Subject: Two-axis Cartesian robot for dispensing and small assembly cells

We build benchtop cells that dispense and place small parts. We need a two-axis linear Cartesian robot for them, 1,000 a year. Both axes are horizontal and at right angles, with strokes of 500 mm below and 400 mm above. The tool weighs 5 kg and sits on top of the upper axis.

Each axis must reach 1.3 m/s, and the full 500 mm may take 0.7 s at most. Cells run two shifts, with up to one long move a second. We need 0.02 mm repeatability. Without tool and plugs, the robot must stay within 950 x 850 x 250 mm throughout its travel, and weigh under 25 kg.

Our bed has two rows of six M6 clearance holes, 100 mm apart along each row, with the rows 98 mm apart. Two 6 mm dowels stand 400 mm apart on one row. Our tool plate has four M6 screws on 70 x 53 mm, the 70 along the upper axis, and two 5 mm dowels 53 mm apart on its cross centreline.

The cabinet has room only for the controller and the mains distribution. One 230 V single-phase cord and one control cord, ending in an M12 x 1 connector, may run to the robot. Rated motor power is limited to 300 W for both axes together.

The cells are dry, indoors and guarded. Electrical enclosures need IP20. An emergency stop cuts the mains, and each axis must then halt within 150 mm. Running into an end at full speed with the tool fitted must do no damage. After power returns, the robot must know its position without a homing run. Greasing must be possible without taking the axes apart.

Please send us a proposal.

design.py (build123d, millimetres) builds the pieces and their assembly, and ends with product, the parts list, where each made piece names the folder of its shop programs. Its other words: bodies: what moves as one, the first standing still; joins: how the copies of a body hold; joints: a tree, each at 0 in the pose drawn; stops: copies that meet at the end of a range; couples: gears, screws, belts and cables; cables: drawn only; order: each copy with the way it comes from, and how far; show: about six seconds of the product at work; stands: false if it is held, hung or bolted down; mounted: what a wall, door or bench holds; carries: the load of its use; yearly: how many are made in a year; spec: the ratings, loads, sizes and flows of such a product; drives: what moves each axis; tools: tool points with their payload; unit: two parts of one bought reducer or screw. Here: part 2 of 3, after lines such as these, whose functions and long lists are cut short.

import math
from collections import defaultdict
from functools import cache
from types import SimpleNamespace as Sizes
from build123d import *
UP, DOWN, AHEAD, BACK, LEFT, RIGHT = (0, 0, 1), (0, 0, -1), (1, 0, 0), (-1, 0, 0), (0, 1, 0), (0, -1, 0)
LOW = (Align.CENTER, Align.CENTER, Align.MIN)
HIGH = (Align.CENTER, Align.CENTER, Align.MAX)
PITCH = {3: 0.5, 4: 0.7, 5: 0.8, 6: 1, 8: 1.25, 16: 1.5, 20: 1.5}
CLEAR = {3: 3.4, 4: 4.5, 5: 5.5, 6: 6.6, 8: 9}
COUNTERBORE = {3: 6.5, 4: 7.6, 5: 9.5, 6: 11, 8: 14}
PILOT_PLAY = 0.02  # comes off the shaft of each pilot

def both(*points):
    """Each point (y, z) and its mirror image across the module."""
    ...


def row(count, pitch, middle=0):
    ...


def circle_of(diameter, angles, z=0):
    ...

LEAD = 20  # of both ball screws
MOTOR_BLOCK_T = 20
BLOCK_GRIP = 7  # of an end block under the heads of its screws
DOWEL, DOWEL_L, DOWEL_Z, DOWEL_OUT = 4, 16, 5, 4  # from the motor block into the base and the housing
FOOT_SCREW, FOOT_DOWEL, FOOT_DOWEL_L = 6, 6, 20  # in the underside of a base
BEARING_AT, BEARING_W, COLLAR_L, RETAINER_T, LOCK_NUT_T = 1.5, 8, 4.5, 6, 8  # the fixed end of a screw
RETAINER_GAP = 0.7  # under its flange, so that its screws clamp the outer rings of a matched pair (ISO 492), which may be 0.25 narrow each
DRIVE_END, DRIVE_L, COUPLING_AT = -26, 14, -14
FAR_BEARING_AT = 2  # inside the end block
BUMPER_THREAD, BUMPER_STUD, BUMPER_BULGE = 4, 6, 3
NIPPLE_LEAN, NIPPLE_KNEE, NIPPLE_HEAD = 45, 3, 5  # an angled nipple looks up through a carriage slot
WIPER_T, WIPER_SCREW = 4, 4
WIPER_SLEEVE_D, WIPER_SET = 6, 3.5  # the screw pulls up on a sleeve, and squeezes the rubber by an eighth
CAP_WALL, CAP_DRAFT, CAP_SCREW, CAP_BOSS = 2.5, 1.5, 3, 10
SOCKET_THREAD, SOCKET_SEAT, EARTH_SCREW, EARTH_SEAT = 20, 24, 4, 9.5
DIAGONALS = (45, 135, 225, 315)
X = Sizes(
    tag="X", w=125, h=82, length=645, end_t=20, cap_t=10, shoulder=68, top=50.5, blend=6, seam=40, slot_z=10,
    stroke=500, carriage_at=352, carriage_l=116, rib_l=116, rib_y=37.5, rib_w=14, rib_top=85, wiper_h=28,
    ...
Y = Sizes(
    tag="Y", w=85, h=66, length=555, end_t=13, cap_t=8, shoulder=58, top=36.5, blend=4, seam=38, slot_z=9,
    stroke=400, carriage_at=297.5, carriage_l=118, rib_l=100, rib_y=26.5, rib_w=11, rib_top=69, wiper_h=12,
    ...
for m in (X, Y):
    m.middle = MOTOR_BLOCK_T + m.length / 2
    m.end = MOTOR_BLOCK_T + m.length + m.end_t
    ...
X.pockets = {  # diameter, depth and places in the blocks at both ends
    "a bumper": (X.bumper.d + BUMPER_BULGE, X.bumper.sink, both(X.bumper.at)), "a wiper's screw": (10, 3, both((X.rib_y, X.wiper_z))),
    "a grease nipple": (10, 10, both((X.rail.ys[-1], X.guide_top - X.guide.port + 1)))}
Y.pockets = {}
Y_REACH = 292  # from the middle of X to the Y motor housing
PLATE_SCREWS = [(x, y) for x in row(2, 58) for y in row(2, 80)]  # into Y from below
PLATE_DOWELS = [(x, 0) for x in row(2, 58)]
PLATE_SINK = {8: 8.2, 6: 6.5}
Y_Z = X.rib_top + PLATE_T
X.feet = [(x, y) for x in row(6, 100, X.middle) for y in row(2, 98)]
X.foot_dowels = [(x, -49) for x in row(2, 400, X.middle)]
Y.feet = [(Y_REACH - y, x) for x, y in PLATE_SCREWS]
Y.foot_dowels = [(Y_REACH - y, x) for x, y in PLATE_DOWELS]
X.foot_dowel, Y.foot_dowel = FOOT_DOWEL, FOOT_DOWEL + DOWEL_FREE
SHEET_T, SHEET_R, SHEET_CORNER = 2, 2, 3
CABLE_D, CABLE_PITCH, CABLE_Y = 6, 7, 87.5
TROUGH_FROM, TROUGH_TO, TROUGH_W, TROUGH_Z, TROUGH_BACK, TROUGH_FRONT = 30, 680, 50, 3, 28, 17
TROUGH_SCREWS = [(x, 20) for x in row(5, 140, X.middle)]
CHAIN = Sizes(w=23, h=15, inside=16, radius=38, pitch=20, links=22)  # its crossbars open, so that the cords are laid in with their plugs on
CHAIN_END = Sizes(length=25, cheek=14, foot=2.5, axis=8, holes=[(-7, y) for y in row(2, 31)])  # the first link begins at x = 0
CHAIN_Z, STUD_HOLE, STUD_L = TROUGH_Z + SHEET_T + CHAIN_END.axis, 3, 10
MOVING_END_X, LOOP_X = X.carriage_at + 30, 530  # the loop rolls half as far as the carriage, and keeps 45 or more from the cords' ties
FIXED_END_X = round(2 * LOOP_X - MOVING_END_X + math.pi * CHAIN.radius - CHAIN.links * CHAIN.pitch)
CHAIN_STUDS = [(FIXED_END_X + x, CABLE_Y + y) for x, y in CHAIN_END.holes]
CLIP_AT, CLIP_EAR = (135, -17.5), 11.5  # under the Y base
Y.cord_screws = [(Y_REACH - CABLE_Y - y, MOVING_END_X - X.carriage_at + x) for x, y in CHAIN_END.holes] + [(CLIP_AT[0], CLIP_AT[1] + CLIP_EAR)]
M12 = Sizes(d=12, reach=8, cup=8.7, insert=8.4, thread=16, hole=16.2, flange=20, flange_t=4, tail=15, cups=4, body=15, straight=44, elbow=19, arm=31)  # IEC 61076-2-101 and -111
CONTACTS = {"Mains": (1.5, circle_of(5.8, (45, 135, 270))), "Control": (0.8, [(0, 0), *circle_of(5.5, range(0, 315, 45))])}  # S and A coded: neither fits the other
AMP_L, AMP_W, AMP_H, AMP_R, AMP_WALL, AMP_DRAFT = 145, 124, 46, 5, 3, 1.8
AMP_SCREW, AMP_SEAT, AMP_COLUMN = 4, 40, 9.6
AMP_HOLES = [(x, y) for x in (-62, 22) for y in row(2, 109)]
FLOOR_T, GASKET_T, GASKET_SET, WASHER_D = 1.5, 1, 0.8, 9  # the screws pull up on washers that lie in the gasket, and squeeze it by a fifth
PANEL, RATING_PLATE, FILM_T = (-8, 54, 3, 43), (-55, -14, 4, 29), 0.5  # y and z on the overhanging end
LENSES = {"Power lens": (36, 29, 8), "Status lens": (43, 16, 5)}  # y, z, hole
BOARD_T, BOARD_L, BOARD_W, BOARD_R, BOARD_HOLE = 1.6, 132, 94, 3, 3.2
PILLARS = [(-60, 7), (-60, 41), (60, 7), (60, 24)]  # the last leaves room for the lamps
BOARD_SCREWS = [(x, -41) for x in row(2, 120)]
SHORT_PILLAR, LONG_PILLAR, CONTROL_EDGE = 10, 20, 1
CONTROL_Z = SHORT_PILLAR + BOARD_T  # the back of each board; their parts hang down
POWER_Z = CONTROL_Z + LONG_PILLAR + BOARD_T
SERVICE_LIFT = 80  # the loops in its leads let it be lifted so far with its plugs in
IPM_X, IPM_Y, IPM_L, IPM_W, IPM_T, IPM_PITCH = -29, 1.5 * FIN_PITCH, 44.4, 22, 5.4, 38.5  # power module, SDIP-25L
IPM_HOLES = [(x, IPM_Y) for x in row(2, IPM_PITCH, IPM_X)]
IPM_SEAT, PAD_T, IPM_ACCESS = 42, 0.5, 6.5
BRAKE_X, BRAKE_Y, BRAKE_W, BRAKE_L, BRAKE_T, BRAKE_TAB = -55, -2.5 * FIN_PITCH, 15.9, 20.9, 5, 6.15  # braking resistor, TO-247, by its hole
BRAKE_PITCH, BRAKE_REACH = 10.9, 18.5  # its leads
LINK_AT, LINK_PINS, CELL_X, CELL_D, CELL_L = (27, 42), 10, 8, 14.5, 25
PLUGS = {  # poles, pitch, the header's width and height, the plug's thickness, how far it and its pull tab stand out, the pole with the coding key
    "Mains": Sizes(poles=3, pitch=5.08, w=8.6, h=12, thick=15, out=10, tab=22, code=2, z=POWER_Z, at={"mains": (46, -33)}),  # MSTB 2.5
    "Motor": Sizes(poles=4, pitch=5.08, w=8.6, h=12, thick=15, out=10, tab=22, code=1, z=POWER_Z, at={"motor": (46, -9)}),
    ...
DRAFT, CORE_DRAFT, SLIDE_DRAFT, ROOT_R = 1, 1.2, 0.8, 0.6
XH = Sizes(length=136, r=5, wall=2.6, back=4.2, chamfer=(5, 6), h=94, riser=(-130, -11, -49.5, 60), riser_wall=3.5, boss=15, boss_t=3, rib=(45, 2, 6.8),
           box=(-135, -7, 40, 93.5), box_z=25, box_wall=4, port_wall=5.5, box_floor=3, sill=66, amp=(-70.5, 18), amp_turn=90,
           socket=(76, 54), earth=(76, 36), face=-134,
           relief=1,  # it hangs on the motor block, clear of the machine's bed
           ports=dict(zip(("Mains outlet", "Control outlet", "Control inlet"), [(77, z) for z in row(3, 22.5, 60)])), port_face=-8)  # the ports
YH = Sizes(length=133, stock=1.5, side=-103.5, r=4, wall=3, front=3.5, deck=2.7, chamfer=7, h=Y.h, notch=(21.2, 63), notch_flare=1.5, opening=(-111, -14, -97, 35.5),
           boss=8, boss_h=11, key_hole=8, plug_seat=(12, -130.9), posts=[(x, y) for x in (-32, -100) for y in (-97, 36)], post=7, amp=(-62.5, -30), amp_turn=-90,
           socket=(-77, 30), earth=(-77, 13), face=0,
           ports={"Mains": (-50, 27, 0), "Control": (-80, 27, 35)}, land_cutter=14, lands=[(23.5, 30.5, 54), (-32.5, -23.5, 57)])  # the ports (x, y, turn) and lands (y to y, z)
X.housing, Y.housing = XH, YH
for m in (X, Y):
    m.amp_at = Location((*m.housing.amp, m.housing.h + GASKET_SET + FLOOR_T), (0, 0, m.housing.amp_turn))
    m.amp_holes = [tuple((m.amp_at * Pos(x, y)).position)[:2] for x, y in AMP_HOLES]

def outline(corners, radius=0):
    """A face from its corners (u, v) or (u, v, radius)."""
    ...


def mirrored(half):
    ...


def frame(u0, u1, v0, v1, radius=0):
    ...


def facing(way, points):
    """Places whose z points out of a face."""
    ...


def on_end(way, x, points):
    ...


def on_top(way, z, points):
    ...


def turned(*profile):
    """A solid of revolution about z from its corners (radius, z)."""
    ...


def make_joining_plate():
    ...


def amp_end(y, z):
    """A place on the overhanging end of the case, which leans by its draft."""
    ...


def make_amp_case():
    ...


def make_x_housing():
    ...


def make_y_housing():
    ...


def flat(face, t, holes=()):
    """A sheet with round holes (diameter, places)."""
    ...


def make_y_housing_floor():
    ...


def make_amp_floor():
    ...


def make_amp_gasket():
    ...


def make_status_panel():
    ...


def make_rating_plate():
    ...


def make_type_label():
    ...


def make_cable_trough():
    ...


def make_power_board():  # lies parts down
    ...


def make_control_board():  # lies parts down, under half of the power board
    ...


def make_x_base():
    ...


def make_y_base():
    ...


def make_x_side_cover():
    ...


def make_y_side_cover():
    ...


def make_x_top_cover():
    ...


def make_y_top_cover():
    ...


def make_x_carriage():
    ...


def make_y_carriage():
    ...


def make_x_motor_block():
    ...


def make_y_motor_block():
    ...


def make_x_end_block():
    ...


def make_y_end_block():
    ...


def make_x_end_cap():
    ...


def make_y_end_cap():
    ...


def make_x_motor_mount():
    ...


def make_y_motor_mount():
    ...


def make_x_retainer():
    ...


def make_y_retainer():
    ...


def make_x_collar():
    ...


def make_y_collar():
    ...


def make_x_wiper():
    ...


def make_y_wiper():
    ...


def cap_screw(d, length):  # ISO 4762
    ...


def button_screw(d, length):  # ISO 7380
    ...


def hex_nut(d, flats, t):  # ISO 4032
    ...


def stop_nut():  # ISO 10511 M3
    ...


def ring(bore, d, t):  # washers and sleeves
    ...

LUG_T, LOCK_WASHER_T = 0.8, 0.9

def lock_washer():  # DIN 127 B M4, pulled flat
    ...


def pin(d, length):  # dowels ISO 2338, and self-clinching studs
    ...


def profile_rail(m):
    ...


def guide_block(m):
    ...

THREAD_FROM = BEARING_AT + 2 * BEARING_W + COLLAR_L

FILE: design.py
LOCK_NUT_AT = BEARING_AT - COLLAR_L


def ball_screw(m):  # z as the module's x
    r, j, b, k = m.screw.d / 2, m.screw.journal / 2, m.screw.drive / 2, m.far.bore / 2
    far = m.end - m.end_t + FAR_BEARING_AT
    groove, step = far + m.far.w, DRIVE_END + DRIVE_L
    return turned((0, DRIVE_END), (b - 0.5, DRIVE_END), (b, DRIVE_END + 0.5), (b, step), (j - 0.5, step), (j, step + 0.5), (j, THREAD_FROM), (r, THREAD_FROM), (r, far - 0.5), (r - 0.5, far), (k, far),
                  (k, groove), (m.far.groove / 2, groove), (m.far.groove / 2, groove + m.far.clip + 0.1), (k, groove + m.far.clip + 0.1), (k, groove + 2.5), (k - 0.5, groove + 3), (0, groove + 3))


def ball_nut(m):  # the flange seats on z = 0
    n = m.nut
    with BuildPart() as nut:
        with BuildSketch():
            Circle(n.flange / 2)
            Rectangle(n.flange, n.flats, mode=Mode.INTERSECT)
            with Locations(*circle_of(n.pcd, (30, 150, 210, 330))):
                Circle(CLEAR[n.screw] / 2, mode=Mode.SUBTRACT)
        extrude(amount=-n.t)
        Cylinder(n.d / 2, n.body, align=LOW)
        chamfer(nut.edges().group_by(Axis.Z)[-1], 0.8)
        Hole(m.screw.d / 2 + 0.2)
        with Locations((0, 0, -n.t), (0, 0, n.body)):  # seats of the wipers
            Cylinder(m.screw.d / 2 + 2.5, 2, mode=Mode.SUBTRACT)
        with Locations((n.pcd / 2, 0, -n.t)):
            Cylinder(1.5, 5, align=LOW, mode=Mode.SUBTRACT)
    return nut.part


def inner_ring(bore, d, w):
    r = bore / 2 + 0.16 * (d - bore)
    return turned((bore / 2, 0), (r, 0), (r, w), (bore / 2, w))


def outer_ring(bore, d, w):  # with its balls, cage and seals
    r, land = bore / 2 + 0.16 * (d - bore) + 0.05, d / 2 - 0.16 * (d - bore)
    return turned((r, 0.3), (land, 0.3), (land, 0), (d / 2 - 0.3, 0), (d / 2, 0.3), (d / 2, w - 0.3), (d / 2 - 0.3, w), (land, w), (land, w - 0.3), (r, w - 0.3))


def circlip(m):  # DIN 471
    r = m.far.groove / 2
    with BuildPart() as clip:
        with BuildSketch():
            with Locations((0, 0.35)):
                Circle(r + 1.35)
            with Locations((0, -r - 0.5)):
                RectangleRounded(7.6, 3.8, 1)
            Circle(r, mode=Mode.SUBTRACT)
            Rectangle(2, 2 * r, align=(Align.CENTER, Align.MAX), mode=Mode.SUBTRACT)
            with Locations(*both((2.4, -r - 1))):
                Circle(0.6, mode=Mode.SUBTRACT)
        extrude(amount=m.far.clip)
    return clip.part


def lock_nut(m):
    r = m.bearing.lock_nut / 2
    with BuildPart() as nut:
        add(turned((m.screw.journal / 2, 0), (r - 2, 0), (r, 1), (r, LOCK_NUT_T), (m.screw.journal / 2, LOCK_NUT_T)))
        with PolarLocations(r, 4):  # slots for the hook spanner
            Box(3, 3, LOCK_NUT_T, align=LOW, mode=Mode.SUBTRACT)
        with Locations(*[Rot(0, 0, a) * Location((r, 0, 5.5), (0, 90, 0)) for a in (45, 135)]):  # set screws on brass slugs
            Cylinder(1.5, 2, mode=Mode.SUBTRACT)
    return nut.part


def coupling(m):  # z runs from the screw to the motor
    r, length = m.coupling.d / 2, m.coupling.length
    hub, step = length / 2 - 3, COUPLING_AT - DRIVE_END + 1
    with BuildPart() as part:
        add(turned((m.screw.drive / 2, 0), (r, 0), (r, hub), (r - 4, hub), (r - 4, hub + 2), (r, hub + 2), (r, hub + 4), (r - 4, hub + 4), (r - 4, hub + 6), (r, hub + 6), (r, length),
                   (m.motor.shaft / 2, length), (m.motor.shaft / 2, step), (m.screw.drive / 2, step)))
        for z, align in ((0, Align.MIN), (length, Align.MAX)):
            with Locations((0, 0, z)):  # each hub is slit, and a screw draws it shut
                Box(r, 1, hub - 2, align=(Align.MIN, Align.CENTER, align), mode=Mode.SUBTRACT)
        with Locations(*facing(LEFT, [(0.68 * r, 4, z) for z in (5, length - 5)])):
            Cylinder(2.8, r, align=LOW, mode=Mode.SUBTRACT)
            Cylinder(2.4, 3, align=LOW)
    return part.part


MOTOR_LEADS = (-22, -56)  # where the power and the encoder lead leave a motor


def motor_case(m):  # its face on z = 0
    k, half = m.motor, m.motor.square / 2
    with BuildPart() as case:
        extrude(frame(-half, half, -half, half, 2), -k.flange)
        with BuildSketch(Plane.XY.offset(-k.flange)):
            add(frame(-half, half, -half, half))
            with Locations(*circle_of(k.pcd + 8, DIAGONALS)):  # room for the screws and their key
                Circle(COUNTERBORE[k.screw] / 2 + 4.2, mode=Mode.SUBTRACT)
        extrude(amount=k.flange - k.length)
        with BuildSketch(Plane.XY.offset(22 - k.length)):  # seam of the encoder's cap
            Rectangle(k.square + 2, k.square + 2)
            Rectangle(k.square - 1, k.square - 1, mode=Mode.SUBTRACT)
        extrude(amount=1, mode=Mode.SUBTRACT)
        Cylinder((k.pilot - PILOT_PLAY) / 2, k.pilot_l, align=LOW)
        with Locations(*m.motor_holes):
            Cylinder(CLEAR[k.screw] / 2, k.flange, align=HIGH, mode=Mode.SUBTRACT)
        with Locations(*[(0, half, z) for z in MOTOR_LEADS]):
            Box(14, 8, 14, align=(Align.CENTER, Align.MIN, Align.CENTER))
        with Locations((0, 0, -20)):
            Cylinder(k.shaft / 2 + 0.05, 30, align=LOW, mode=Mode.SUBTRACT)
    return case.part


def motor_shaft(m):
    r, end = m.motor.shaft / 2, m.motor.shaft_l
    return turned((0, -19.9), (r, -19.9), (r, end - 0.5), (r - 0.5, end), (0, end))


def bumper(m):
    r, h, stud = m.bumper.d / 2, m.bumper.h, BUMPER_THREAD / 2
    return turned((0, -BUMPER_STUD), (stud, -BUMPER_STUD), (stud, 0), (r, 0), (r, h - 2), (r - 1.5, h), (0, h))


def grease_nipple(lean=0):  # an angled one leans toward +y
    knee = NIPPLE_KNEE if lean else 0
    with BuildPart() as nipple:
        Cylinder(1.5, 4, align=HIGH)
        with BuildSketch():
            RegularPolygon(2.5, 6, major_radius=False)
        extrude(amount=knee + 2)
        with Locations(Location((0, 0, knee), (-lean, 0, 0))):
            add(turned((0, 0), (1.2, 0), (1.2, NIPPLE_HEAD - 2.1), (1.9, NIPPLE_HEAD - 1.1), (1.1, NIPPLE_HEAD), (0, NIPPLE_HEAD)))
    return nipple.part


def pillar(length):
    with BuildPart() as part:
        with BuildSketch():
            RegularPolygon(2.75, 6, major_radius=False)
        extrude(amount=length)
        Cylinder(1.5, 6, align=HIGH)
        with Locations((0, 0, length)):
            Cylinder(1.5, 6, align=HIGH, mode=Mode.SUBTRACT)
    return part.part


SOCKET_DEEP, SOCKET_PCD, SOCKET_PIN = 16, 8, 1.6


def socket_rim():
    r = SOCKET_THREAD / 2
    return [(r, -6), (r, 0), (r + 1.5, 0), (r + 1.5, 1.4), (r + 0.9, 2), (r - 1.5, 2)]


def mains_inlet():
    """M20 x 1.5, keyed, for mains only; the earth pin is the longest, and makes first."""
    r = SOCKET_THREAD / 2
    with BuildPart() as socket:
        add(turned((0, -SOCKET_DEEP), (r - 2, -SOCKET_DEEP), (r - 2, -6), *socket_rim(), (r - 1.5, -5), (r - 3, -5), (r - 3, -10), (0, -10)))
        with Locations((0, r - 2, -5)):
            Box(2, 2, 4, align=LOW)
        for angles, length in (((30, 150), 6), ((270,), 8)):
            with Locations(*on_top(UP, -10, circle_of(SOCKET_PCD, angles))):
                Cylinder(SOCKET_PIN / 2, length, align=LOW)
    return socket.part


def blanking_plug():  # shuts the opening that a robot with a third axis has its outlet in
    with BuildPart() as stopper:
        add(turned((0, -6), *socket_rim(), (SOCKET_THREAD / 2 - 1.5, -2), (0, -2)))
        with BuildSketch(Plane.XY.offset(-2)):
            RegularPolygon(4, 6, major_radius=False)
        extrude(amount=-3, mode=Mode.SUBTRACT)
    return stopper.part


def m12_connector(service, pins, back):
    """Its mouth on z = 0; back: the corners (radius, z) of its body. What is live while unplugged has sleeves, not pins."""
    r, deep, (d, places) = M12.d / 2, M12.reach, CONTACTS[service]
    cup = [(0, -deep), (M12.cup / 2, -deep), (M12.cup / 2, 0), (r, 0), (r, -deep)]
    insert = [(0, -0.5), (M12.insert / 2, -0.5), (M12.insert / 2, -deep), (r, -deep), (r, 0)]
    with BuildPart() as connector:
        add(turned(*(cup if pins else insert), *back))
        with Locations(*on_top(UP, -deep if pins else -0.5, places)):
            Cylinder(d / 2 + 0.05 * (not pins), deep - 1.5, align=LOW if pins else HIGH, mode=Mode.ADD if pins else Mode.SUBTRACT)
    return connector.part


def panel_seat(pins):
    """How far the mouth of a panel connector stands before its panel."""
    return M12.flange_t + M12.reach * pins


def panel_connector(service, pins):
    face, rim, r = -panel_seat(pins), M12.flange / 2, M12.thread / 2
    end = face - M12.tail
    with BuildPart() as connector:
        add(m12_connector(service, pins, [(rim, face + M12.flange_t), (rim, face), (r, face), (r, end), (4, end), (4, end - M12.cups), (0, end - M12.cups)]))
        with Locations(*[(x, 0, face) for x in row(2, M12.flange)]):  # flats for a spanner
            Box(2, M12.flange, M12.flange_t, align=LOW, mode=Mode.SUBTRACT)
    return connector.part


def cord_plug(service):  # straight
    r = M12.body / 2
    return m12_connector(service, True, [(r, -M12.reach), (r, 8 - M12.straight), (CABLE_D / 2 + 1.5, -M12.straight), (0, -M12.straight)])


def cord_socket(service):  # angled, its cord leaves along x
    r = M12.body / 2
    with BuildPart() as socket:
        add(m12_connector(service, False, [(r, 0), (r, -M12.elbow - r + 2), (r - 2, -M12.elbow - r), (0, -M12.elbow - r)]))
        with Locations(Location((0, 0, -M12.elbow), (0, 90, 0))):
            add(turned((0, 0), (r - 1.5, 0), (r - 1.5, M12.arm - 8), (CABLE_D / 2 + 1.5, M12.arm), (0, M12.arm)))
    return socket.part


def chain_end():
    e, ear = CHAIN_END, CHAIN_END.holes[1][1] + 4
    with BuildPart() as end:
        extrude(frame(-e.cheek, 0, -ear, ear, 2), e.foot)
        for y in row(2, (CHAIN.w + CHAIN.inside) / 2):
            extrude(frame(-e.cheek, 0, *row(2, (CHAIN.w - CHAIN.inside) / 2, y)), e.axis + CHAIN.h / 2)
        extrude(frame(-e.length, -e.cheek, -CHAIN.inside / 2, CHAIN.inside / 2), e.axis - CABLE_D / 2)
        with BuildSketch(Plane.YZ.offset(2 - e.length)):
            add(frame(-CHAIN.inside / 2, CHAIN.inside / 2, 0, e.axis + CABLE_D / 2 + 1, 1))
        extrude(amount=3.5)
        with BuildSketch(Plane.YZ):
            with Locations(*[(y, e.axis) for y in row(2, CABLE_PITCH)]):
                Circle(CABLE_D / 2 + 0.1)
        extrude(amount=-e.length, mode=Mode.SUBTRACT)
        with Locations(*on_top(UP, e.foot, e.holes)):
            Hole(CLEAR[3] / 2)
    return end.part


def cord_clip():  # a saddle over both cords, which run along x
    half = (CABLE_PITCH + CABLE_D) / 2 + 0.1
    with BuildPart() as clip:
        with BuildSketch(Plane.YZ):
            add(outline([(-CLIP_EAR - 4, 0), (half + 1.2, 0), (half + 1.2, CABLE_D + 1.4, 4), (-half - 1.2, CABLE_D + 1.4, 4), (-half - 1.2, CHAIN_END.foot), (-CLIP_EAR - 4, CHAIN_END.foot)]))
            add(outline(mirrored([(half, 0), (half, CABLE_D + 0.2, CABLE_D / 2)])), mode=Mode.SUBTRACT)
        extrude(amount=5, both=True)
        with Locations((0, -CLIP_EAR, CHAIN_END.foot)):
            Hole(CLEAR[3] / 2)
    return clip.part


LUG_BARREL = (8.5, 0, 7)


def ring_terminal():  # its tongue is bent square
    with BuildPart() as lug:
        with BuildSketch():
            Circle(4)
            Rectangle(LUG_BARREL[0], 3.6, align=(Align.MIN, Align.CENTER))
            Circle(2.15, mode=Mode.SUBTRACT)
        extrude(amount=LUG_T)
        with Locations(LUG_BARREL):
            Cylinder(2, LUG_BARREL[2], align=HIGH)
    return lug.part


def snap_in(d, grip, deep, head):
    """Four barbed fingers for a hole d in a wall grip thick; head: its corners (radius, z) from the rim in."""
    r = d / 2 - 0.05
    with BuildPart() as part:
        add(turned((0, 0), (r - 0.7, 0), (r - 0.7, -deep), (r - 0.3, -deep), (r + 0.35, -grip - 0.4), (r + 0.35, -grip - 0.1), (r, -grip - 0.1), (r, 0), *head))
        with Locations((0, 0, -0.3)):
            with PolarLocations(d / 2, 4):
                Box(3, 1.2, deep, align=HIGH, mode=Mode.SUBTRACT)
    return part.part


def lens(d):
    return snap_in(d, AMP_WALL + FILM_T, 5, [(d / 2 + 1.5, 0), (d / 2 + 1.5, 0.8), (d / 2 - 1, 1.8), (0, 2)])


def hole_plug():
    return snap_in(YH.key_hole, 2, 8, [(5.5, 0), (5.5, 1.2), (0, 1.5)])


IPM_ROW = 12.6
IPM_SIGNAL_PINS = [x - 20.75 for x in (0, 2.35, 5.95, 8.3, 10.65, 14.25, 16.6, 20.2, 22.55, 24.9, 28.5, 30.85, 34.45, 36.8, 39.15, 41.5)]
IPM_POWER_PINS = [x - 20.75 for x in (41.45, 36.75, 32.05, 27.35, 20.85, 14.35, 9.65, 4.95, 0.25)]


def power_module():  # its hot face on z = 0
    with BuildPart() as module:
        Box(IPM_L, IPM_W, IPM_T, align=HIGH)
        with Locations(*[(x, 0, 0) for x in row(2, IPM_PITCH)]):
            Hole(CLEAR[3] / 2)
        for y, xs in ((IPM_ROW, IPM_SIGNAL_PINS), (-IPM_ROW, IPM_POWER_PINS)):
            with Locations(*[(x, y, -IPM_T / 2) for x in xs]):
                Box(0.7, 0.5, IPM_SEAT - PAD_T - IPM_T / 2 - POWER_Z, align=HIGH)
                with Locations((0, -math.copysign(0.9, y), 0)):
                    Box(0.7, 2.3, 0.5, align=HIGH)
    return module.part


def braking_resistor():  # its hot face on z = 0, its leads bent to the board
    end = BRAKE_L - BRAKE_TAB
    with BuildPart() as resistor:
        extrude(frame(-BRAKE_W / 2, BRAKE_W / 2, -BRAKE_TAB, end), -BRAKE_T)
        Hole(3.6 / 2)
        with Locations(*[(x, BRAKE_REACH + 0.3, -BRAKE_T / 2) for x in row(2, BRAKE_PITCH)]):
            Box(1.2, BRAKE_REACH - end + 1, 0.6, align=(Align.CENTER, Align.MAX, Align.MAX))
            Box(1.2, 0.6, IPM_SEAT - BRAKE_T / 2 - POWER_Z, align=(Align.CENTER, Align.MAX, Align.MAX))
        with Locations(*[(x, BRAKE_REACH, POWER_Z - IPM_SEAT) for x in row(2, BRAKE_PITCH)]):  # each lead ends in its fillet of solder on the pad
            Cone(1.25, 0.7, 1, align=LOW)
    return resistor.part


def thermal_pad():
    return flat(frame(-IPM_L / 2, IPM_L / 2, -IPM_W / 2, IPM_W / 2), PAD_T, [(CLEAR[3], [(x, 0) for x in row(2, IPM_PITCH)])])


def plug_nose(k, tight=0):
    """Two cut corners key it, and a coding key keeps the mains plug out of the motor's header."""
    x, y = k.poles * k.pitch / 2 + 0.2, k.w / 2 - 0.8 + tight
    with BuildSketch() as nose:
        add(outline(mirrored([(x, -y), (x, y - 1), (x - 1, y)])))
        if k.code is not None:
            with Locations((row(k.poles, k.pitch)[k.code], -y)):
                Rectangle(1.5, 2, mode=Mode.SUBTRACT)
    return nose.sketch


def header(k):
    with BuildPart() as part:
        Box(k.poles * k.pitch + 2, k.w, k.h, align=LOW)
        extrude(Plane.XY.offset(2) * plug_nose(k), k.h, mode=Mode.SUBTRACT)
    return part.part


def plug(k):
    half, back = k.poles * k.pitch / 2 + 0.5, k.h + k.out
    with BuildPart() as part:
        extrude(Plane.XY.offset(2) * plug_nose(k, tight=0.02), k.h - 2)
        extrude(Plane.XY.offset(k.h) * frame(-half, half, -k.w / 2, k.thick - k.w / 2), k.out)
        if k.tab:  # it stands out of the amplifier's floor, and has a ridge to pull by
            extrude(Plane.XY.offset(back) * frame(2 - half, half - 2, -k.w / 2, 1.5 - k.w / 2), k.tab)
            extrude(Plane.XY.offset(back + k.tab) * frame(2 - half, half - 2, -1.2 - k.w / 2, -k.w / 2), -2)
        with Locations(*[(x, 0, back) for x in row(k.poles, k.pitch)]):
            Cylinder(0.3 * k.pitch, k.out / 2, align=HIGH, mode=Mode.SUBTRACT)
    return part.part


def link_half(pins):  # two rows on 2.54, from board to board
    with BuildPart() as part:
        Box(2.54 * LINK_PINS, 5, LONG_PILLAR - 8.5 if pins else 8.5, align=LOW)
        with Locations((0, 0, LONG_PILLAR - 8.5 if pins else 2.5)):
            with GridLocations(2.54, 2.54, LINK_PINS, 2):
                Box(0.64, 0.64, 6, align=LOW, mode=Mode.ADD if pins else Mode.SUBTRACT)
    return part.part


def cell():
    return turned((0, -CELL_L / 2), (CELL_D / 2, -CELL_L / 2), (CELL_D / 2, CELL_L / 2), (2, CELL_L / 2), (2, CELL_L / 2 + 1), (0, CELL_L / 2 + 1))


def cell_clip():  # about the cell's axis, its foot toward -y
    r = CELL_D / 2
    with BuildPart() as clip:
        with BuildSketch():
            Circle(r + 1.2)
            add(frame(-r, r, -r - 1.5, -r + 1))
            Circle(r, mode=Mode.SUBTRACT)
            Rectangle(CELL_D - 1.2, CELL_D, align=(Align.CENTER, Align.MIN), mode=Mode.SUBTRACT)
        extrude(amount=8, both=True)
    return clip.part


# ---- Where each copy stands, and on which body
X.at, Y.at = Location(), Location((X.carriage_at, Y_REACH, Y_Z), (0, 0, -90))
X.fixed, X.rotor, X.moving = "frame", "x screw", "x carriage"
Y.fixed, Y.rotor, Y.moving = "x carriage", "y screw", "y carriage"
PLACES, COPIES, BODIES = defaultdict(list), defaultdict(list), {b: [] for b in ("frame", "x screw", "x carriage", "y screw", "y carriage")}


def put(m, body, name, places, origin=Location()):
    """A name that starts with # is a piece of this module's size: X base, Y base."""
    piece = name.replace("#", m.tag)
    for place in places:
        PLACES[piece].append(m.at * origin * place)
        COPIES[m.tag, name].append(f"{piece}-{len(PLACES[piece])}")
        BODIES[body].append(COPIES[m.tag, name][-1])


def on_axis(m, *xs, way=AHEAD, turn=0):
    """On the screw's axis, with y up."""
    return [Plane((x, 0, m.axis_z), x_dir=(0, way[0], 0), z_dir=way).location * Rot(0, 0, turn) for x in xs]


def looking(way, point, aim):
    """At one end of the carriage, with y turned from upright by aim."""
    return Pos(point) * Rot(aim, 0, 0) * Plane((0, 0, 0), x_dir=(0, way[0], 0), z_dir=way).location


def place_module(m):
    here, far_end, slide = [Location()], Location((m.end, 0, 0), (0, 0, 180)), Pos(m.carriage_at)
    far = m.end - m.end_t + FAR_BEARING_AT
    pair = on_axis(m, BEARING_AT, BEARING_AT + BEARING_W)
    motor_face = on_axis(m, -m.mount.length, turn=m.motor.turn)
    for name, places in {
        "# base": here, "# top cover": here, "# motor block": here, "# end block": [far_end], "# housing": here,
        "# side cover": [Pos(m.middle) * Rot(0, 0, a) for a in (0, 180)],
        "# rail": [Pos(m.middle, y, m.rail.seat) for y in m.rail.ys],
        "# rail screw": on_top(UP, m.rail.seat + m.rail.h - m.rail.sink, m.rail_holes),
        "# cover screw": on_top(UP, m.h, m.cover_holes),
        "# end cap": [Plane.YZ.offset(m.end).location], "Cap screw": on_end(AHEAD, m.end + CAP_WALL, m.cap_holes),
        "# bearing outer ring": pair, "# far outer ring": on_axis(m, far), "# retainer": on_axis(m, -RETAINER_GAP, way=BACK),
        "# retainer screw": on_end(BACK, -RETAINER_GAP - RETAINER_T, [(y, m.axis_z + z) for y, z in m.retainer_holes]),
        "# motor mount": on_axis(m, 0, way=BACK), "# motor": motor_face,
        "# motor screw": on_end(BACK, -m.mount.length - m.motor.flange, [(y, m.axis_z + z) for y, z in m.motor_holes]),
        "# housing screw": on_end(BACK, m.housing_seat, m.housing_holes),
        "Block dowel": on_end(AHEAD, MOTOR_BLOCK_T - DOWEL_L / 2, m.dowels) + on_end(AHEAD, -DOWEL_OUT, m.housing_dowels),
    }.items():
        put(m, m.fixed, name, places)
    for origin, t in ((Location(), MOTOR_BLOCK_T), (far_end, m.end_t)):
        put(m, m.fixed, "# block screw", on_end(BACK, t - BLOCK_GRIP, m.base_ports + m.cover_ports), origin)
        put(m, m.fixed, "# bumper", on_end(AHEAD, t - m.bumper.sink, both(m.bumper.at)), origin)
    for name, places in {
        "# ball screw": on_axis(m, 0), "# bearing inner ring": pair, "# collar": on_axis(m, THREAD_FROM - COLLAR_L, LOCK_NUT_AT),
        "# lock nut": on_axis(m, LOCK_NUT_AT, way=BACK), "# far inner ring": on_axis(m, far), "# circlip": on_axis(m, far + m.far.w),
        "# coupling": on_axis(m, COUPLING_AT, way=BACK), "# motor shaft": motor_face,
    }.items():
        put(m, m.rotor, name, places)
    guides = [Pos(x, y, m.rail.seat) * Rot(0, 0, 180 if x < 0 else 0) for y in m.rail.ys for x in m.guide.xs]
    nut = on_axis(m, m.nut.seat, way=BACK, turn=m.nut.turn)[0]
    nut_port = (nut * Pos(m.nut.pcd / 2, 0, -m.nut.t)).position
    nipples = [looking(way, (x + way[0] * m.guide.length / 2, y, m.guide_top - m.guide.port), m.guide.aim) for y in m.rail.ys for way, x in zip((BACK, AHEAD), m.guide.xs)]
    rib_ends = [looking(way, (way[0] * m.rib_l / 2, y, m.wiper_z), 0) for way in (BACK, AHEAD) for y in row(2, 2 * m.rib_y)]
    for name, places in {
        "# carriage": here, "# guide block": guides, "# guide screw": on_top(UP, m.guide_top + m.guide.grip, m.guide_holes),
        "# ball nut": [nut], "# nut screw": on_end(AHEAD, m.nut.seat + m.nut.t, m.nut_holes),
        **({"Angled nipple": nipples, "Grease nipple": facing(AHEAD, [nut_port])} if m is X else {"Angled nipple": nipples + [looking(AHEAD, nut_port, m.nut.aim)]}),
        "# wiper": rib_ends, "Wiper sleeve": rib_ends, "Wiper screw": [p * Pos(Z=WIPER_SET) for p in rib_ends],
    }.items():
        put(m, m.moving, name, places, slide)


def inner_wall(m, z):
    """x of the inside of the wall that carries the socket and the earth screw."""
    lean = math.tan(math.radians(CORE_DRAFT))
    return XH.box[0] + XH.box_wall + (XH.h - z) * lean if m is X else -YH.front - (z - FLOOR_T) * lean


def place_amplifier(m):
    h, way, inward = (m.housing, BACK, AHEAD) if m is X else (m.housing, AHEAD, BACK)
    lug = inner_wall(m, h.earth[1] + (-4 if m is X else 4))
    stud = Plane((lug, *h.earth), x_dir=LEFT, z_dir=inward).location
    m.lugs = [stud, stud * Location((0, 0, LUG_T), (0, 0, 180))] if m is X else [stud]  # the second on X takes the earth on to Y
    for name, places in {
        "X socket" if m is X else "Blanking plug": on_end(way, h.face, [h.socket]), "Earth screw": on_end(way, h.face, [h.earth]), "Earth terminal": m.lugs,
        "Earth washer": [m.lugs[-1] * Pos(Z=LUG_T)], "Earth nut": [m.lugs[-1] * Pos(Z=LUG_T + LOCK_WASHER_T)],
    }.items():
        put(m, m.fixed, name, places)
    over = Rot(180, 0, 0)
    cell_at = Location((CELL_X, 0, -FLOOR_T - CELL_D / 2 - 1.5), (-90, 0, 0))
    for name, places in {
        "Amp case": [Location()], "Amp screw": on_top(UP, AMP_SEAT, AMP_HOLES), "Amp floor": [Pos(Z=-FLOOR_T)], "Amp gasket": [Pos(Z=-FLOOR_T - GASKET_T)],
        "Stop washer": on_top(UP, -FLOOR_T - GASKET_SET, AMP_HOLES),
        "Status panel": [amp_end(0, 0)], "Rating plate": [amp_end(0, 0)], **{name: [amp_end(y, z) * Pos(Z=FILM_T)] for name, (y, z, d) in LENSES.items()},
        "Thermal pad": [Pos(IPM_X, IPM_Y, IPM_SEAT - PAD_T)], "Power module": [Pos(IPM_X, IPM_Y, IPM_SEAT - PAD_T)],
        "Module screw": on_top(DOWN, IPM_SEAT - PAD_T - IPM_T, IPM_HOLES),
        "Braking resistor": [Pos(BRAKE_X, BRAKE_Y, IPM_SEAT)], "Resistor screw": on_top(DOWN, IPM_SEAT - BRAKE_T, [(BRAKE_X, BRAKE_Y)]),  # on thermal grease
        "Power board": [Pos(Z=POWER_Z) * over], "Board screw": on_top(DOWN, POWER_Z - BOARD_T, BOARD_SCREWS), "Long pillar": on_top(DOWN, POWER_Z - BOARD_T, PILLARS),
        "Control board": [Pos(Z=CONTROL_Z) * over], "Short pillar": on_top(DOWN, SHORT_PILLAR, PILLARS), "Floor screw": on_top(DOWN, -FLOOR_T, PILLARS),
        "Link socket": [Pos(*LINK_AT, POWER_Z - BOARD_T) * over], "Link header": [Pos(*LINK_AT, CONTROL_Z)], "Cell clip": [cell_at], "Encoder cell": [cell_at],
        **{f"{kind} {half}": [Pos(*at, k.z - BOARD_T) * over for at in k.at.values()] for kind, k in PLUGS.items() for half in ("header", "plug")},
    }.items():
        put(m, m.fixed, name, places, m.amp_at)


for m in (X, Y):
    place_module(m)
    place_amplifier(m)
for name, at in XH.ports.items():
    service, kind = name.split()
    port = on_end(AHEAD, XH.port_face + panel_seat(kind == "inlet"), [at])[0]
    put(X, "frame", name, [port])
    if kind == "outlet":
        put(X, "frame", f"{service} cord plug", [port * Location((0, 0, -M12.reach), (180, 0, 0))])
for service, (x, y, turn) in YH.ports.items():
    put(Y, Y.fixed, f"{service} inlet", [Pos(x, y, -panel_seat(True)) * Rot(0, 0, turn) * Rot(180, 0, 0)])
    put(Y, Y.fixed, f"{service} cord socket", [Location((x, y, -M12.flange_t), (0, 0, turn))])
    put(Y, Y.fixed, "Inlet nut", [Pos(x, y, FLOOR_T)])
for name, places in {
    "Cable trough": [Location()], "Trough screw": facing(LEFT, [(x, X.w / 2 + SHEET_T, z) for x, z in TROUGH_SCREWS]), "Chain end": [Pos(FIXED_END_X, CABLE_Y, TROUGH_Z + SHEET_T)],
    "Chain stud": on_top(UP, TROUGH_Z, CHAIN_STUDS), "Chain nut": on_top(UP, TROUGH_Z + SHEET_T + CHAIN_END.foot, CHAIN_STUDS),
}.items():
    put(X, "frame", name, places)
for name, places in {
    "Hole plug": on_end(BACK, YH.plug_seat[1], Y.housing_holes), "Y housing floor": [Location()], "Housing floor screw": on_top(DOWN, 0, YH.posts),
    "Type label": [Plane.XZ.offset(Y.w / 2).location], "Chain end": [Y.at.inverse() * Location((MOVING_END_X, CABLE_Y, Y_Z), (180, 0, 0))],
    "Cord clip": [Location((*CLIP_AT, 0), (180, 0, 0))], "Cord screw": on_top(DOWN, -CHAIN_END.foot, Y.cord_screws),
}.items():
    put(Y, Y.fixed, name, places)
for name, places in {
    "Joining plate": [Pos(Z=X.rib_top)], "Plate screw": on_top(UP, Y_Z - PLATE_SINK[8], X.face_holes), "Foot screw": on_top(DOWN, X.rib_top + PLATE_SINK[6], PLATE_SCREWS),
    "Plate dowel": on_top(UP, X.rib_top - FOOT_DOWEL_L / 2, X.face_dowels) + on_top(UP, X.rib_top + 1, PLATE_DOWELS),
}.items():
    put(X, X.moving, name, places, Pos(X.carriage_at))


def copies(name, piece):
    return [place * piece for place in PLACES[name]]


SCREWS = {  # standard, thread, length; all go in with medium thread locker but the earth screws, which have a lock washer, and those of the ABS end caps, which have a nylon patch
    **{f"{m.tag} {use} screw": ("ISO4762", k.screw, k.screw_l) for m in (X, Y) for use, k in (("rail", m.rail), ("guide", m.guide), ("nut", m.nut), ("retainer", m.retainer), ("motor", m.motor))},
    **{f"{m.tag} block screw": ("ISO4762", m.port, m.port_l) for m in (X, Y)}, **{f"{m.tag} cover screw": ("ISO7380", m.cover_screw, 8) for m in (X, Y)},
    **{f"{m.tag} housing screw": ("ISO4762", m.housing_screw, m.housing_screw_l) for m in (X, Y)},
    "Cap screw": ("ISO4762", CAP_SCREW, 8), "Wiper screw": ("ISO7380", WIPER_SCREW, 8), "Resistor screw": ("ISO4762", 3, 10),
    "Housing floor screw": ("ISO7380", 3, 8), "Earth screw": ("ISO7380", EARTH_SCREW, 12), "Amp screw": ("ISO4762", AMP_SCREW, 50), "Module screw": ("ISO4762", 3, 12),
    "Board screw": ("ISO4762", 3, 8), "Floor screw": ("ISO7380", 3, 6), "Plate screw": ("ISO4762", 8, 16), "Foot screw": ("ISO4762", FOOT_SCREW, 14),
    "Cord screw": ("ISO7380", 3, 8), "Trough screw": ("ISO7380", 4, 10),
}

def screws(name):
    standard, d, length = SCREWS[name]
    return copies(name, (cap_screw if standard == "ISO4762" else button_screw)(d, length))


if __name__ == "__main__":
    assembly = Compound(children=[
        *copies("X base", make_x_base()),  # X base
        *copies("Y base", make_y_base()),  # Y base
        *copies("X side cover", make_x_side_cover()),  # X side cover
        *copies("Y side cover", make_y_side_cover()),  # Y side cover
        *copies("X top cover", make_x_top_cover()),  # X top cover
        *copies("Y top cover", make_y_top_cover()),  # Y top cover
        *copies("X carriage", make_x_carriage()),  # X carriage
        *copies("Y carriage", make_y_carriage()),  # Y carriage
        *copies("X motor block", make_x_motor_block()),  # X motor block
        *copies("Y motor block", make_y_motor_block()),  # Y motor block
        *copies("X end block", make_x_end_block()),  # X end block
        *copies("Y end block", make_y_end_block()),  # Y end block
        *copies("X end cap", make_x_end_cap()),  # X end cap
        *copies("Y end cap", make_y_end_cap()),  # Y end cap
        *copies("X motor mount", make_x_motor_mount()),  # X motor mount
        *copies("Y motor mount", make_y_motor_mount()),  # Y motor mount
        *copies("X retainer", make_x_retainer()),  # X retainer
        *copies("Y retainer", make_y_retainer()),  # Y retainer
        *copies("X collar", make_x_collar()),  # X collar
        *copies("Y collar", make_y_collar()),  # Y collar
        *copies("X wiper", make_x_wiper()),  # X wiper
        *copies("Y wiper", make_y_wiper()),  # Y wiper
        *copies("X housing", make_x_housing()),  # X housing
        *copies("Y housing", make_y_housing()),  # Y housing
        *copies("Y housing floor", make_y_housing_floor()),  # Y housing floor
        *copies("Joining plate", make_joining_plate()),  # Joining plate
        *copies("Amp case", make_amp_case()),  # Amp case
        *copies("Amp floor", make_amp_floor()),  # Amp floor
        *copies("Amp gasket", make_amp_gasket()),  # Amp gasket
        *copies("Status panel", make_status_panel()),  # Status panel
        *copies("Rating plate", make_rating_plate()),  # Rating plate
        *copies("Power board", make_power_board()),  # Power board
        *copies("Control board", make_control_board()),  # Control board
        *copies("Cable trough", make_cable_trough()),  # Cable trough
        *copies("Type label", make_type_label()),  # Type label
        *copies("X rail", profile_rail(X)),  # X rail
        *copies("Y rail", profile_rail(Y)),  # Y rail
        *copies("X guide block", guide_block(X)),  # X guide block
        *copies("Y guide block", guide_block(Y)),  # Y guide block
        *copies("X ball screw", ball_screw(X)),  # X ball screw
        *copies("Y ball screw", ball_screw(Y)),  # Y ball screw
        *copies("X ball nut", ball_nut(X)),  # X ball nut
        *copies("Y ball nut", ball_nut(Y)),  # Y ball nut
        *copies("X bearing inner ring", inner_ring(X.screw.journal, X.bearing.d, BEARING_W)),  # X bearing inner ring
        *copies("Y bearing inner ring", inner_ring(Y.screw.journal, Y.bearing.d, BEARING_W)),  # Y bearing inner ring
        *copies("X bearing outer ring", outer_ring(X.screw.journal, X.bearing.d, BEARING_W)),  # X bearing outer ring
        *copies("Y bearing outer ring", outer_ring(Y.screw.journal, Y.bearing.d, BEARING_W)),  # Y bearing outer ring
        *copies("X far inner ring", inner_ring(X.far.bore, X.far.d, X.far.w)),  # X far inner ring
        *copies("Y far inner ring", inner_ring(Y.far.bore, Y.far.d, Y.far.w)),  # Y far inner ring
        *copies("X far outer ring", outer_ring(X.far.bore, X.far.d, X.far.w)),  # X far outer ring
        *copies("Y far outer ring", outer_ring(Y.far.bore, Y.far.d, Y.far.w)),  # Y far outer ring
        *copies("X circlip", circlip(X)),  # X circlip
        *copies("Y circlip", circlip(Y)),  # Y circlip
        *copies("X lock nut", lock_nut(X)),  # X lock nut
        *copies("Y lock nut", lock_nut(Y)),  # Y lock nut
        *copies("X coupling", coupling(X)),  # X coupling
        *copies("Y coupling", coupling(Y)),  # Y coupling
        *copies("X motor", motor_case(X)),  # X motor
        *copies("Y motor", motor_case(Y)),  # Y motor
        *copies("X motor shaft", motor_shaft(X)),  # X motor shaft
        *copies("Y motor shaft", motor_shaft(Y)),  # Y motor shaft
        *copies("X bumper", bumper(X)),  # X bumper
        *copies("Y bumper", bumper(Y)),  # Y bumper
        *copies("Grease nipple", grease_nipple()),  # Grease nipple
        *copies("Angled nipple", grease_nipple(NIPPLE_LEAN)),  # Angled nipple
        *copies("X socket", mains_inlet()),  # X socket
        *copies("Blanking plug", blanking_plug()),  # Blanking plug
        *copies("Mains outlet", panel_connector("Mains", pins=False)),  # Mains outlet
        *copies("Mains inlet", panel_connector("Mains", pins=True)),  # Mains inlet
        *copies("Control outlet", panel_connector("Control", pins=False)),  # Control outlet
        *copies("Control inlet", panel_connector("Control", pins=True)),  # Control inlet
        *copies("Mains cord plug", cord_plug("Mains")),  # Mains cord plug
        *copies("Mains cord socket", cord_socket("Mains")),  # Mains cord socket
        *copies("Control cord plug", cord_plug("Control")),  # Control cord plug
        *copies("Control cord socket", cord_socket("Control")),  # Control cord socket
        *copies("Inlet nut", hex_nut(M12.thread, 19, 3)),  # Inlet nut
        *copies("Chain end", chain_end()),  # Chain end
        *copies("Cord clip", cord_clip()),  # Cord clip
        *copies("Hole plug", hole_plug()),  # Hole plug
        *copies("Earth terminal", ring_terminal()),  # Earth terminal
        *copies("Power lens", lens(LENSES["Power lens"][2])),  # Power lens
        *copies("Status lens", lens(LENSES["Status lens"][2])),  # Status lens
        *copies("Power module", power_module()),  # Power module
        *copies("Braking resistor", braking_resistor()),  # Braking resistor
        *copies("Thermal pad", thermal_pad()),  # Thermal pad
        *copies("Long pillar", pillar(LONG_PILLAR)),  # Long pillar
        *copies("Short pillar", pillar(SHORT_PILLAR)),  # Short pillar
        *copies("Link header", link_half(pins=True)),  # Link header
        *copies("Link socket", link_half(pins=False)),  # Link socket
        *copies("Encoder cell", cell()),  # Encoder cell
        *copies("Cell clip", cell_clip()),  # Cell clip
        *copies("Mains header", header(PLUGS["Mains"])),  # Mains header
        *copies("Mains plug", plug(PLUGS["Mains"])),  # Mains plug
        *copies("Motor header", header(PLUGS["Motor"])),  # Motor header
        *copies("Motor plug", plug(PLUGS["Motor"])),  # Motor plug
        *copies("Signal header", header(PLUGS["Signal"])),  # Signal header
        *copies("Signal plug", plug(PLUGS["Signal"])),  # Signal plug
        *copies("Supply header", header(PLUGS["Supply"])),  # Supply header
        *copies("Supply plug", plug(PLUGS["Supply"])),  # Supply plug
        *copies("Cell header", header(PLUGS["Cell"])),  # Cell header
        *copies("Cell plug", plug(PLUGS["Cell"])),  # Cell plug
        *copies("Block dowel", pin(DOWEL, DOWEL_L)),  # Block dowel
        *copies("Plate dowel", pin(FOOT_DOWEL, FOOT_DOWEL_L)),  # Plate dowel
        *copies("Chain stud", pin(3, STUD_L)),  # Chain stud
        *copies("Chain nut", stop_nut()),  # Chain nut
        *copies("Earth washer", lock_washer()),  # Earth washer
        *copies("Stop washer", ring(4.3, WASHER_D, GASKET_SET)),  # Stop washer
        *copies("Wiper sleeve", ring(4.3, WIPER_SLEEVE_D, WIPER_SET)),  # Wiper sleeve
        *copies("Earth nut", hex_nut(4, 7, 3.2)),  # Earth nut
        *screws("X rail screw"),  # X rail screw
        *screws("Y rail screw"),  # Y rail screw
        *screws("X guide screw"),  # X guide screw
        *screws("Y guide screw"),  # Y guide screw
        *screws("X nut screw"),  # X nut screw
        *screws("Y nut screw"),  # Y nut screw
        *screws("X block screw"),  # X block screw
        *screws("Y block screw"),  # Y block screw
        *screws("X retainer screw"),  # X retainer screw
        *screws("Y retainer screw"),  # Y retainer screw
        *screws("X motor screw"),  # X motor screw
        *screws("Y motor screw"),  # Y motor screw
        *screws("X cover screw"),  # X cover screw
        *screws("Y cover screw"),  # Y cover screw
        *screws("Cap screw"),  # Cap screw
        *screws("Wiper screw"),  # Wiper screw
        *screws("X housing screw"),  # X housing screw
        *screws("Y housing screw"),  # Y housing screw
        *screws("Housing floor screw"),  # Housing floor screw
        *screws("Earth screw"),  # Earth screw
        *screws("Amp screw"),  # Amp screw
        *screws("Module screw"),  # Module screw
        *screws("Resistor screw"),  # Resistor screw
        *screws("Board screw"),  # Board screw
        *screws("Floor screw"),  # Floor screw
        *screws("Plate screw"),  # Plate screw
        *screws("Foot screw"),  # Foot screw
        *screws("Cord screw"),  # Cord screw
        *screws("Trough screw"),  # Trough screw
    ])


# ---- The product
SILVER, BLUE = "#d9dadb anodised aluminium", "#2e3c6b paint"


def made(name, material, finish, **more):
    return {name: {"folder": name.lower().replace(" ", "_"), "material": material, "finish": finish, **more}}


def bought(name, what, material, finish, grams, *threads):
    return {name: {"bought": what, "material": material, "finish": finish, "grams": grams, **({"threads": list(threads)} if threads else {})}}


def thread(male, d, start, end, pitch=None):
    return {"male": male, "d": d, "pitch": pitch or PITCH[d], "from": start, "to": end}


def module_pieces(m):
    t, g, n, k = m.tag, m.guide, m.nut, m.motor
    guide = f"profile rail and carriage {m.rail.w}, {'standard' if m is X else 'wide and low'}, {m.rail.length} long"
    screw_name, motor = f"ball screw and nut {m.screw.d} x {LEAD}, preloaded, ends machined", f"AC servo motor {k.watts} W 200 V, {k.square} square, with 16-bit absolute encoder"
    pair = f"angular contact ball bearing {m.bearing.name}, {m.screw.journal} x {m.bearing.d} x {BEARING_W}, sealed, of a matched pair with light preload"
    return {
        **made(f"{t} base", "aluminium 6063-T6", SILVER), **made(f"{t} side cover", "aluminium 6063-T6", SILVER), **made(f"{t} top cover", "aluminium 6063-T6", SILVER),
        **made(f"{t} carriage", "aluminium 6061-T6", SILVER), **made(f"{t} motor block", "aluminium 6061-T6", SILVER), **made(f"{t} end block", "aluminium 6061-T6", SILVER),
        **made(f"{t} motor mount", "aluminium 6061-T6", SILVER), **made(f"{t} end cap", "ABS", "#2e3c6b plastic"), **made(f"{t} housing", "aluminium A380", BLUE),
        **made(f"{t} retainer", "steel C45", "blackened steel"), **made(f"{t} collar", "steel C45", "blackened steel"), **made(f"{t} wiper", "rubber NBR", "black rubber"),
        **bought(f"{t} rail", guide, "bearing steel", "ground steel", m.rail.grams),
        **bought(f"{t} guide block", guide, "bearing steel", "ground steel", g.grams, *[thread(False, g.screw, [x, y, g.h], [x, y, g.h - g.deep]) for y, x in g.holes],
                 thread(False, 3, [g.length / 2, 0, g.h - g.port], [g.length / 2 - 5, 0, g.h - g.port])),
        **bought(f"{t} ball screw", screw_name, "bearing steel", "bright steel", m.screw.grams, thread(True, m.screw.journal, [0, 0, DRIVE_END + DRIVE_L], [0, 0, 0], 1)),
        **bought(f"{t} ball nut", screw_name, "bearing steel", "grey steel", n.grams, thread(False, 3, [n.pcd / 2, 0, -n.t], [n.pcd / 2, 0, 5 - n.t])),
        **bought(f"{t} bearing inner ring", pair, "bearing steel", "ground steel", 0.3 * m.bearing.grams), **bought(f"{t} bearing outer ring", pair, "bearing steel", "ground steel", 0.7 * m.bearing.grams),
        f"{t} far inner ring": {"bought": f"BEARING {m.far.name}"}, f"{t} far outer ring": {"bought": f"BEARING {m.far.name}"},
        **bought(f"{t} circlip", f"shaft circlip DIN 471 {m.far.bore} x {m.far.clip}", "spring steel", "blackened spring steel", 0.4),
        **bought(f"{t} lock nut", f"precision lock nut M{m.screw.journal} x 1 with set screws", "steel", "blackened steel", m.screw.journal + 2, thread(False, m.screw.journal, [0, 0, 0], [0, 0, LOCK_NUT_T], 1)),
        **bought(f"{t} coupling", f"disc coupling {m.coupling.d} x {m.coupling.length}, clamp hubs, bores {m.screw.drive} and {k.shaft}", "aluminium", "aluminium", m.coupling.grams),
        **bought(f"{t} bumper", f"urethane bumper {m.bumper.d} x {m.bumper.h}, 95 Shore A, M4 stud", "rubber", "black rubber", m.bumper.grams, thread(True, BUMPER_THREAD, [0, 0, 0], [0, 0, -BUMPER_STUD])),
        **bought(f"{t} motor", motor, "steel", "black paint", k.grams - k.shaft_grams), **bought(f"{t} motor shaft", motor, "steel", "bright steel", k.shaft_grams),
    }


def m12_pieces(service, kind):
    def coupling_thread(pins):
        return thread(pins, M12.d, [0, 0, 0], [0, 0, -M12.reach], 1)

    def panel(end, pins):
        return bought(f"{service} {end}", f"panel connector M12 {kind}, {'pins' if pins else 'sleeves'}", "brass", "nickel", 22, coupling_thread(pins),
                      thread(True, M12.thread, [0, 0, -panel_seat(pins)], [0, 0, -panel_seat(pins) - M12.tail]))

    return {**panel("outlet", False), **panel("inlet", True),
            **bought(f"{service} cord plug", f"straight plug M12 {kind}, moulded on its cord", "TPU", "black plastic", 14, coupling_thread(True)),
            **bought(f"{service} cord socket", f"angled socket M12 {kind}, moulded on its cord", "TPU", "black plastic", 16, coupling_thread(False))}


def step(names, way=None, travel=20):
    return {"put": names, **({"from": list(way), "travel": travel} if way else {})}


def module_steps(m):
    """From the bare base to the closed module with its amplifier."""
    def of(name):
        return COPIES[m.tag, name]

    def turn(way, place=m.at):
        return [round(v, 4) + 0 for v in (place * Pos(way)).position - place.position]

    ahead, back, amp_end_way = turn(AHEAD), turn(BACK), turn((math.cos(math.radians(AMP_DRAFT)), 0, math.sin(math.radians(AMP_DRAFT))), m.at * m.amp_at)
    outside, inside = (back, ahead) if m is X else (ahead, back)
    bearings = list(zip(of("# bearing inner ring"), of("# bearing outer ring")))
    group = {name: f"{m.tag} {name}" for name in ("slide", "screw set", "power stage", "control stage", "amplifier", "housing set", "floor set", "motor end", "far end")}
    nipples = of("Angled nipple") + of("Grease nipple")
    guides = [({"group": f"{m.tag} guide {k + 1}", "steps": [step([block]), step([nipple], end, 10)]}, step([f"@{m.tag} guide {k + 1}"], end, m.length))
              for k, (block, nipple, end) in enumerate(zip(of("# guide block"), nipples, [back, ahead] * 2))]
    if m is X:
        ports = [step(of("X socket"), outside, 30), step([c for name in XH.ports for c in of(name)], ahead, 30)]
        housing = [step(["@" + group["housing set"]], back, 150), step(of("# housing screw"), back, m.housing_screw_l + 2)]
    else:  # it is lowered over the motor, and pushed onto its dowels
        ports = [step(of("Blanking plug"), outside)]
        housing = [{"put": ["@" + group["housing set"]], "path": [[(DOWEL_OUT + 2) * v for v in back], [0, 0, 90]]}, step(of("# housing screw"), back, YH.length + 12), step(of("Hole plug"), back),
                   {"group": group["floor set"], "steps": [step(of("Y housing floor")), step(of("Mains inlet") + of("Control inlet"), DOWN, 30), step(of("Inlet nut"), UP, 30)]},
                   step(["@" + group["floor set"]], DOWN, 30), step(of("Housing floor screw"), DOWN)]
    return [
        step(of("# base")), step(of("# rail"), UP, 60), step(of("# rail screw"), UP, 30), *[s for pair in guides for s in pair],
        {"group": group["slide"], "steps": [
            step(of("# carriage")), step(of("# wiper")[:2], back), step(of("# wiper")[2:], ahead), step(of("Wiper sleeve")[:2], back), step(of("Wiper sleeve")[2:], ahead),
            step(of("Wiper screw")[:2], back), step(of("Wiper screw")[2:], ahead)]},
        step(["@" + group["slide"]], UP, 100), step(of("# guide screw"), UP, 60),  # pushed against its shoulder
        {"group": group["screw set"], "steps": [step(of("# ball screw") + of("# ball nut")), step(nipples[-1:], ahead, 10)]}, step(["@" + group["screw set"]], ahead, m.end - DRIVE_END),
        step(of("Block dowel")[:2], back), step(of("# side cover"), UP, 70), step(of("# collar")[:1], back, 60),
        {"group": group["motor end"], "steps": [step(of("# motor block")), step(of("# bumper")[:2], ahead), step(of("Block dowel")[2:], back)]},
        step(["@" + group["motor end"]], back, 80), step(of("# block screw")[:6], back, 40),
        step(list(bearings[1]), back, 60), step(list(bearings[0]), back, 60), step(of("# collar")[1:], back, 40),
        step(of("# retainer"), back, 40), step(of("# retainer screw"), back), step(of("# lock nut"), back, 40),
        step(of("# nut screw"), ahead, 40),  # tightened with the carriage run up to the fixed bearings, which centre the nut
        {"group": group["far end"], "steps": [step(of("# end block")), step(of("# bumper")[2:], back)]},
        step(["@" + group["far end"]], ahead, 60), step(of("# far inner ring") + of("# far outer ring"), ahead, 30),
        step(of("# block screw")[6:], ahead, 40),  # tightened with the carriage run up to this end, where the nut centres the block
        step(of("# circlip"), ahead), step(of("# end cap"), ahead), step(of("Cap screw"), ahead),
        step(of("# coupling"), back, 30), step(of("# motor mount"), back, 70), step(of("# motor") + of("# motor shaft"), back, 50), step(of("# motor screw"), back, 150),
        step(of("# top cover"), UP, 30), step(of("# cover screw"), UP),
        {"group": group["housing set"], "steps": [
            step(of("# housing")), step(of("Earth screw"), outside), *[step([c], inside, 10) for name in ("terminal", "washer", "nut") for c in of(f"Earth {name}")], *ports]},
        *housing,
        {"group": group["amplifier"], "steps": [
            step(of("Amp case")), step(of("Status panel") + of("Rating plate"), amp_end_way), step(of("Power lens") + of("Status lens"), amp_end_way), step(of("Thermal pad"), DOWN, 50),
            {"group": group["power stage"], "steps": [step(of("Power board")), step(of("Power module") + of("Braking resistor"), UP), step(of("Mains header") + of("Motor header") + of("Link socket"), DOWN)]},
            step(["@" + group["power stage"]], DOWN, 60), step(of("Module screw") + of("Resistor screw") + of("Board screw") + of("Long pillar"), DOWN, 60),
            {"group": group["control stage"], "steps": [step(of("Control board")), step(of("Link header"), UP), step(of("Signal header") + of("Supply header") + of("Cell header"), DOWN)]},
            step(["@" + group["control stage"]], DOWN, 50), step(of("Short pillar"), DOWN, 30), step(of("Amp floor"), DOWN), step(of("Floor screw"), DOWN),
            step(of("Amp gasket"), DOWN), step(of("Stop washer"), DOWN), step(of("Cell clip"), DOWN), step(of("Encoder cell"), DOWN), step([c for kind in PLUGS for c in of(f"{kind} plug")], DOWN, 50)]},
        step(["@" + group["amplifier"]], UP, SERVICE_LIFT), step(of("Amp screw"), UP, 60),
    ]


def module_joins(m):
    def of(name):
        return COPIES[m.tag, name]

    def each(name, other, how):
        others = of(other)
        return [[copy, others[k % len(others)], how] for k, copy in enumerate(of(name))]

    return [
        *[[dowel, of(into)[0], "press"] for dowel, into in zip(of("Block dowel"), ["# base"] * 2 + ["# motor block"] * 2)],
        *each("# coupling", "# ball screw", "clamp"), *each("# coupling", "# motor shaft", "clamp"),
        *each("# circlip", "# ball screw", "snap"), *each("Stop washer", "Amp gasket", "press"), *each("Braking resistor", "Power board", "solder"),
        *each("Status panel", "Amp case", "glue"), *each("Rating plate", "Amp case", "glue"), *each("Power lens", "Amp case", "snap"), *each("Status lens", "Amp case", "snap"),
        *each("Thermal pad", "Amp case", "glue"), *each("Amp gasket", "Amp floor", "glue"), *each("Cell clip", "Amp floor", "glue"), *each("Encoder cell", "Cell clip", "snap"),
        *each("Power module", "Power board", "solder"), *each("Link socket", "Power board", "solder"), *each("Link header", "Control board", "solder"),
        *[j for kind, k in PLUGS.items() for j in each(f"{kind} header", "Power board" if k.z == POWER_Z else "Control board", "solder") + each(f"{kind} plug", f"{kind} header", "press")],
    ]


def spot(place, point):
    return [round(v, 2) for v in (place * Pos(point)).position]


def module_joints(m):
    axis, name = [round(v) for v in (m.at * Pos(AHEAD)).position - m.at.position], m.tag.lower()
    ends = [m.middle + way * m.travel / 2 - m.carriage_at for way in (-1, 1)]
    return [{"name": name, "type": "slide", "on": m.fixed, "moves": m.moving, "at": spot(m.at, (m.carriage_at, 0, m.guide_top)), "axis": axis, "range": ends},
            {"name": m.rotor, "type": "hinge", "on": m.fixed, "moves": m.rotor, "at": spot(m.at, (BEARING_AT + BEARING_W, 0, m.axis_z)), "axis": axis}]


def thrust(torque):
    return int(torque * 2 * math.pi * 0.9 / (LEAD / 1000))


def way(body, place, radius, *corners):
    """Points along a cable that runs straight from corner to corner, and round each corner."""
    at = [(place * Pos(c)).position for c in corners]
    legs = [(b - a).normalized() for a, b in zip(at, at[1:])]
    points = [(at[0], legs[0])]
    for corner, before, after in zip(at[1:], legs, legs[1:]):
        reach = radius * math.tan(math.radians(before.get_angle(after)) / 2)
        points += [(corner - before * reach, before), (corner + after * reach, after)]
    return [[body, [round(v, 2) for v in p], [round(v, 3) for v in d]] for p, d in points + [(at[-1], legs[-1])]]


def mouth(m, name, under=0):
    """Where the wires enter a plug of this module's amplifier, or a point under it."""
    k = next(k for k in PLUGS.values() if name in k.at)
    return tuple((m.amp_at * Pos(*k.at[name], k.z - BOARD_T - k.h - k.out - under)).position)


def contact(m, name, u=0, v=0, out=0):
    """A contact at the back of one of this module's connectors, or a point behind it."""
    if name == "socket":
        return XH.face + SOCKET_DEEP + out, XH.socket[0] + u, XH.socket[1] + v
    (a, b, *_), back = m.housing.ports[name], M12.tail + M12.cups + out
    return (XH.port_face - back, a + u, b + v) if m is X else (a + u, b + v, back)


def barrel(lug, out=0):
    return tuple((lug * Pos(LUG_BARREL) * Pos(Z=out)).position)


def lead(m, d, colour, *corners, place=Location()):
    return {"d": d, "finish": f"{colour} rubber", "through": way(m.fixed, m.at * place, 3.1 * d, *corners)}


def module_leads(m):
    """Those that end in a plug of the amplifier lie in service loops."""
    power, encoder = [x - m.mount.length for x in MOTOR_LEADS]
    cell_z, cell_plug, k, earth = -FLOOR_T - CELL_D / 2 - 1.5, PLUGS["Cell"].at["cell"], PLUGS["Cell"], "green"
    leads = [lead(m, 1.5, "red", (CELL_X, CELL_L / 2 + 1, cell_z), (CELL_X, CELL_L / 2 + 9, cell_z), (*cell_plug, cell_z), (*cell_plug, k.z - BOARD_T - k.h - k.out), place=m.amp_at)]
    if m is X:
        z = m.axis_z + m.motor.square / 2 + 4
        return leads + [
            lead(m, 4, "orange", (power, -7, z), (power, -37, z), (-41, -5, 81), (-55, 35, 91), mouth(m, "motor", 40), mouth(m, "motor")),
            lead(m, 3, "blue", (encoder, -7, z), (encoder, -14, z), (-104, -57, 87), (-80, 52, 71), mouth(m, "encoder", 13), mouth(m, "encoder")),
            lead(m, 4, "black", contact(m, "socket", 3, 2), contact(m, "socket", 3, 2, 9), (-73, 84, 62), (-21, 86, 24), mouth(m, "mains", 28), mouth(m, "mains")),
            lead(m, 4, "black", contact(m, "socket", -3, 2), contact(m, "socket", -3, 2, 29), contact(m, "Mains outlet", 0, 1.5, 26), contact(m, "Mains outlet", 0, 1.5)),
            lead(m, 2, earth, contact(m, "socket", 0, -4), contact(m, "socket", 0, -4, 19), barrel(m.lugs[0], 3), barrel(m.lugs[0])),
            lead(m, 2, earth, barrel(m.lugs[1]), barrel(m.lugs[1], 3), contact(m, "Mains outlet", 0, -2.5, 14), contact(m, "Mains outlet", 0, -2.5)),
            lead(m, 4, "grey", contact(m, "Control inlet"), contact(m, "Control inlet", out=22), (-47, 80, 27), (-72, 79, 55), mouth(m, "control in", 8), mouth(m, "control in")),
            lead(m, 4, "grey", contact(m, "Control outlet"), contact(m, "Control outlet", out=16), (-52, 71, 38), (-92, 68, 27), mouth(m, "control out", 7), mouth(m, "control out"))]
    y, z = -m.motor.square / 2 - 8, m.axis_z
    return leads + [
        lead(m, 4, "orange", (power, y, z), (power, y - 19, z), (-86, -54, 3), mouth(m, "motor", 62), mouth(m, "motor")),
        lead(m, 3, "blue", (encoder, y, z), (encoder, y - 44, z), (-104, -64, 17), mouth(m, "encoder", 22), mouth(m, "encoder")),
        lead(m, 4, "black", contact(m, "Mains", 0, 1.5), contact(m, "Mains", 0, 1.5, 21), (1, 29, 14), (-40, 5, 10), (-52, -24, 5), (-56, -102, 8), mouth(m, "mains", 50), mouth(m, "mains")),
        lead(m, 2, earth, contact(m, "Mains", 0, -2.5), contact(m, "Mains", 0, -2.5, 8), (-65, 25, 28), (-65, 25, 13), (-59, -20, 14), barrel(m.lugs[0], 12), barrel(m.lugs[0])),
        lead(m, 4, "grey", contact(m, "Control"), contact(m, "Control", out=18), (-108, 27, 35), (-115, 22, 16), (-109, -23, 9), (-70, -92, 12), mouth(m, "control in", 29), mouth(m, "control in"))]
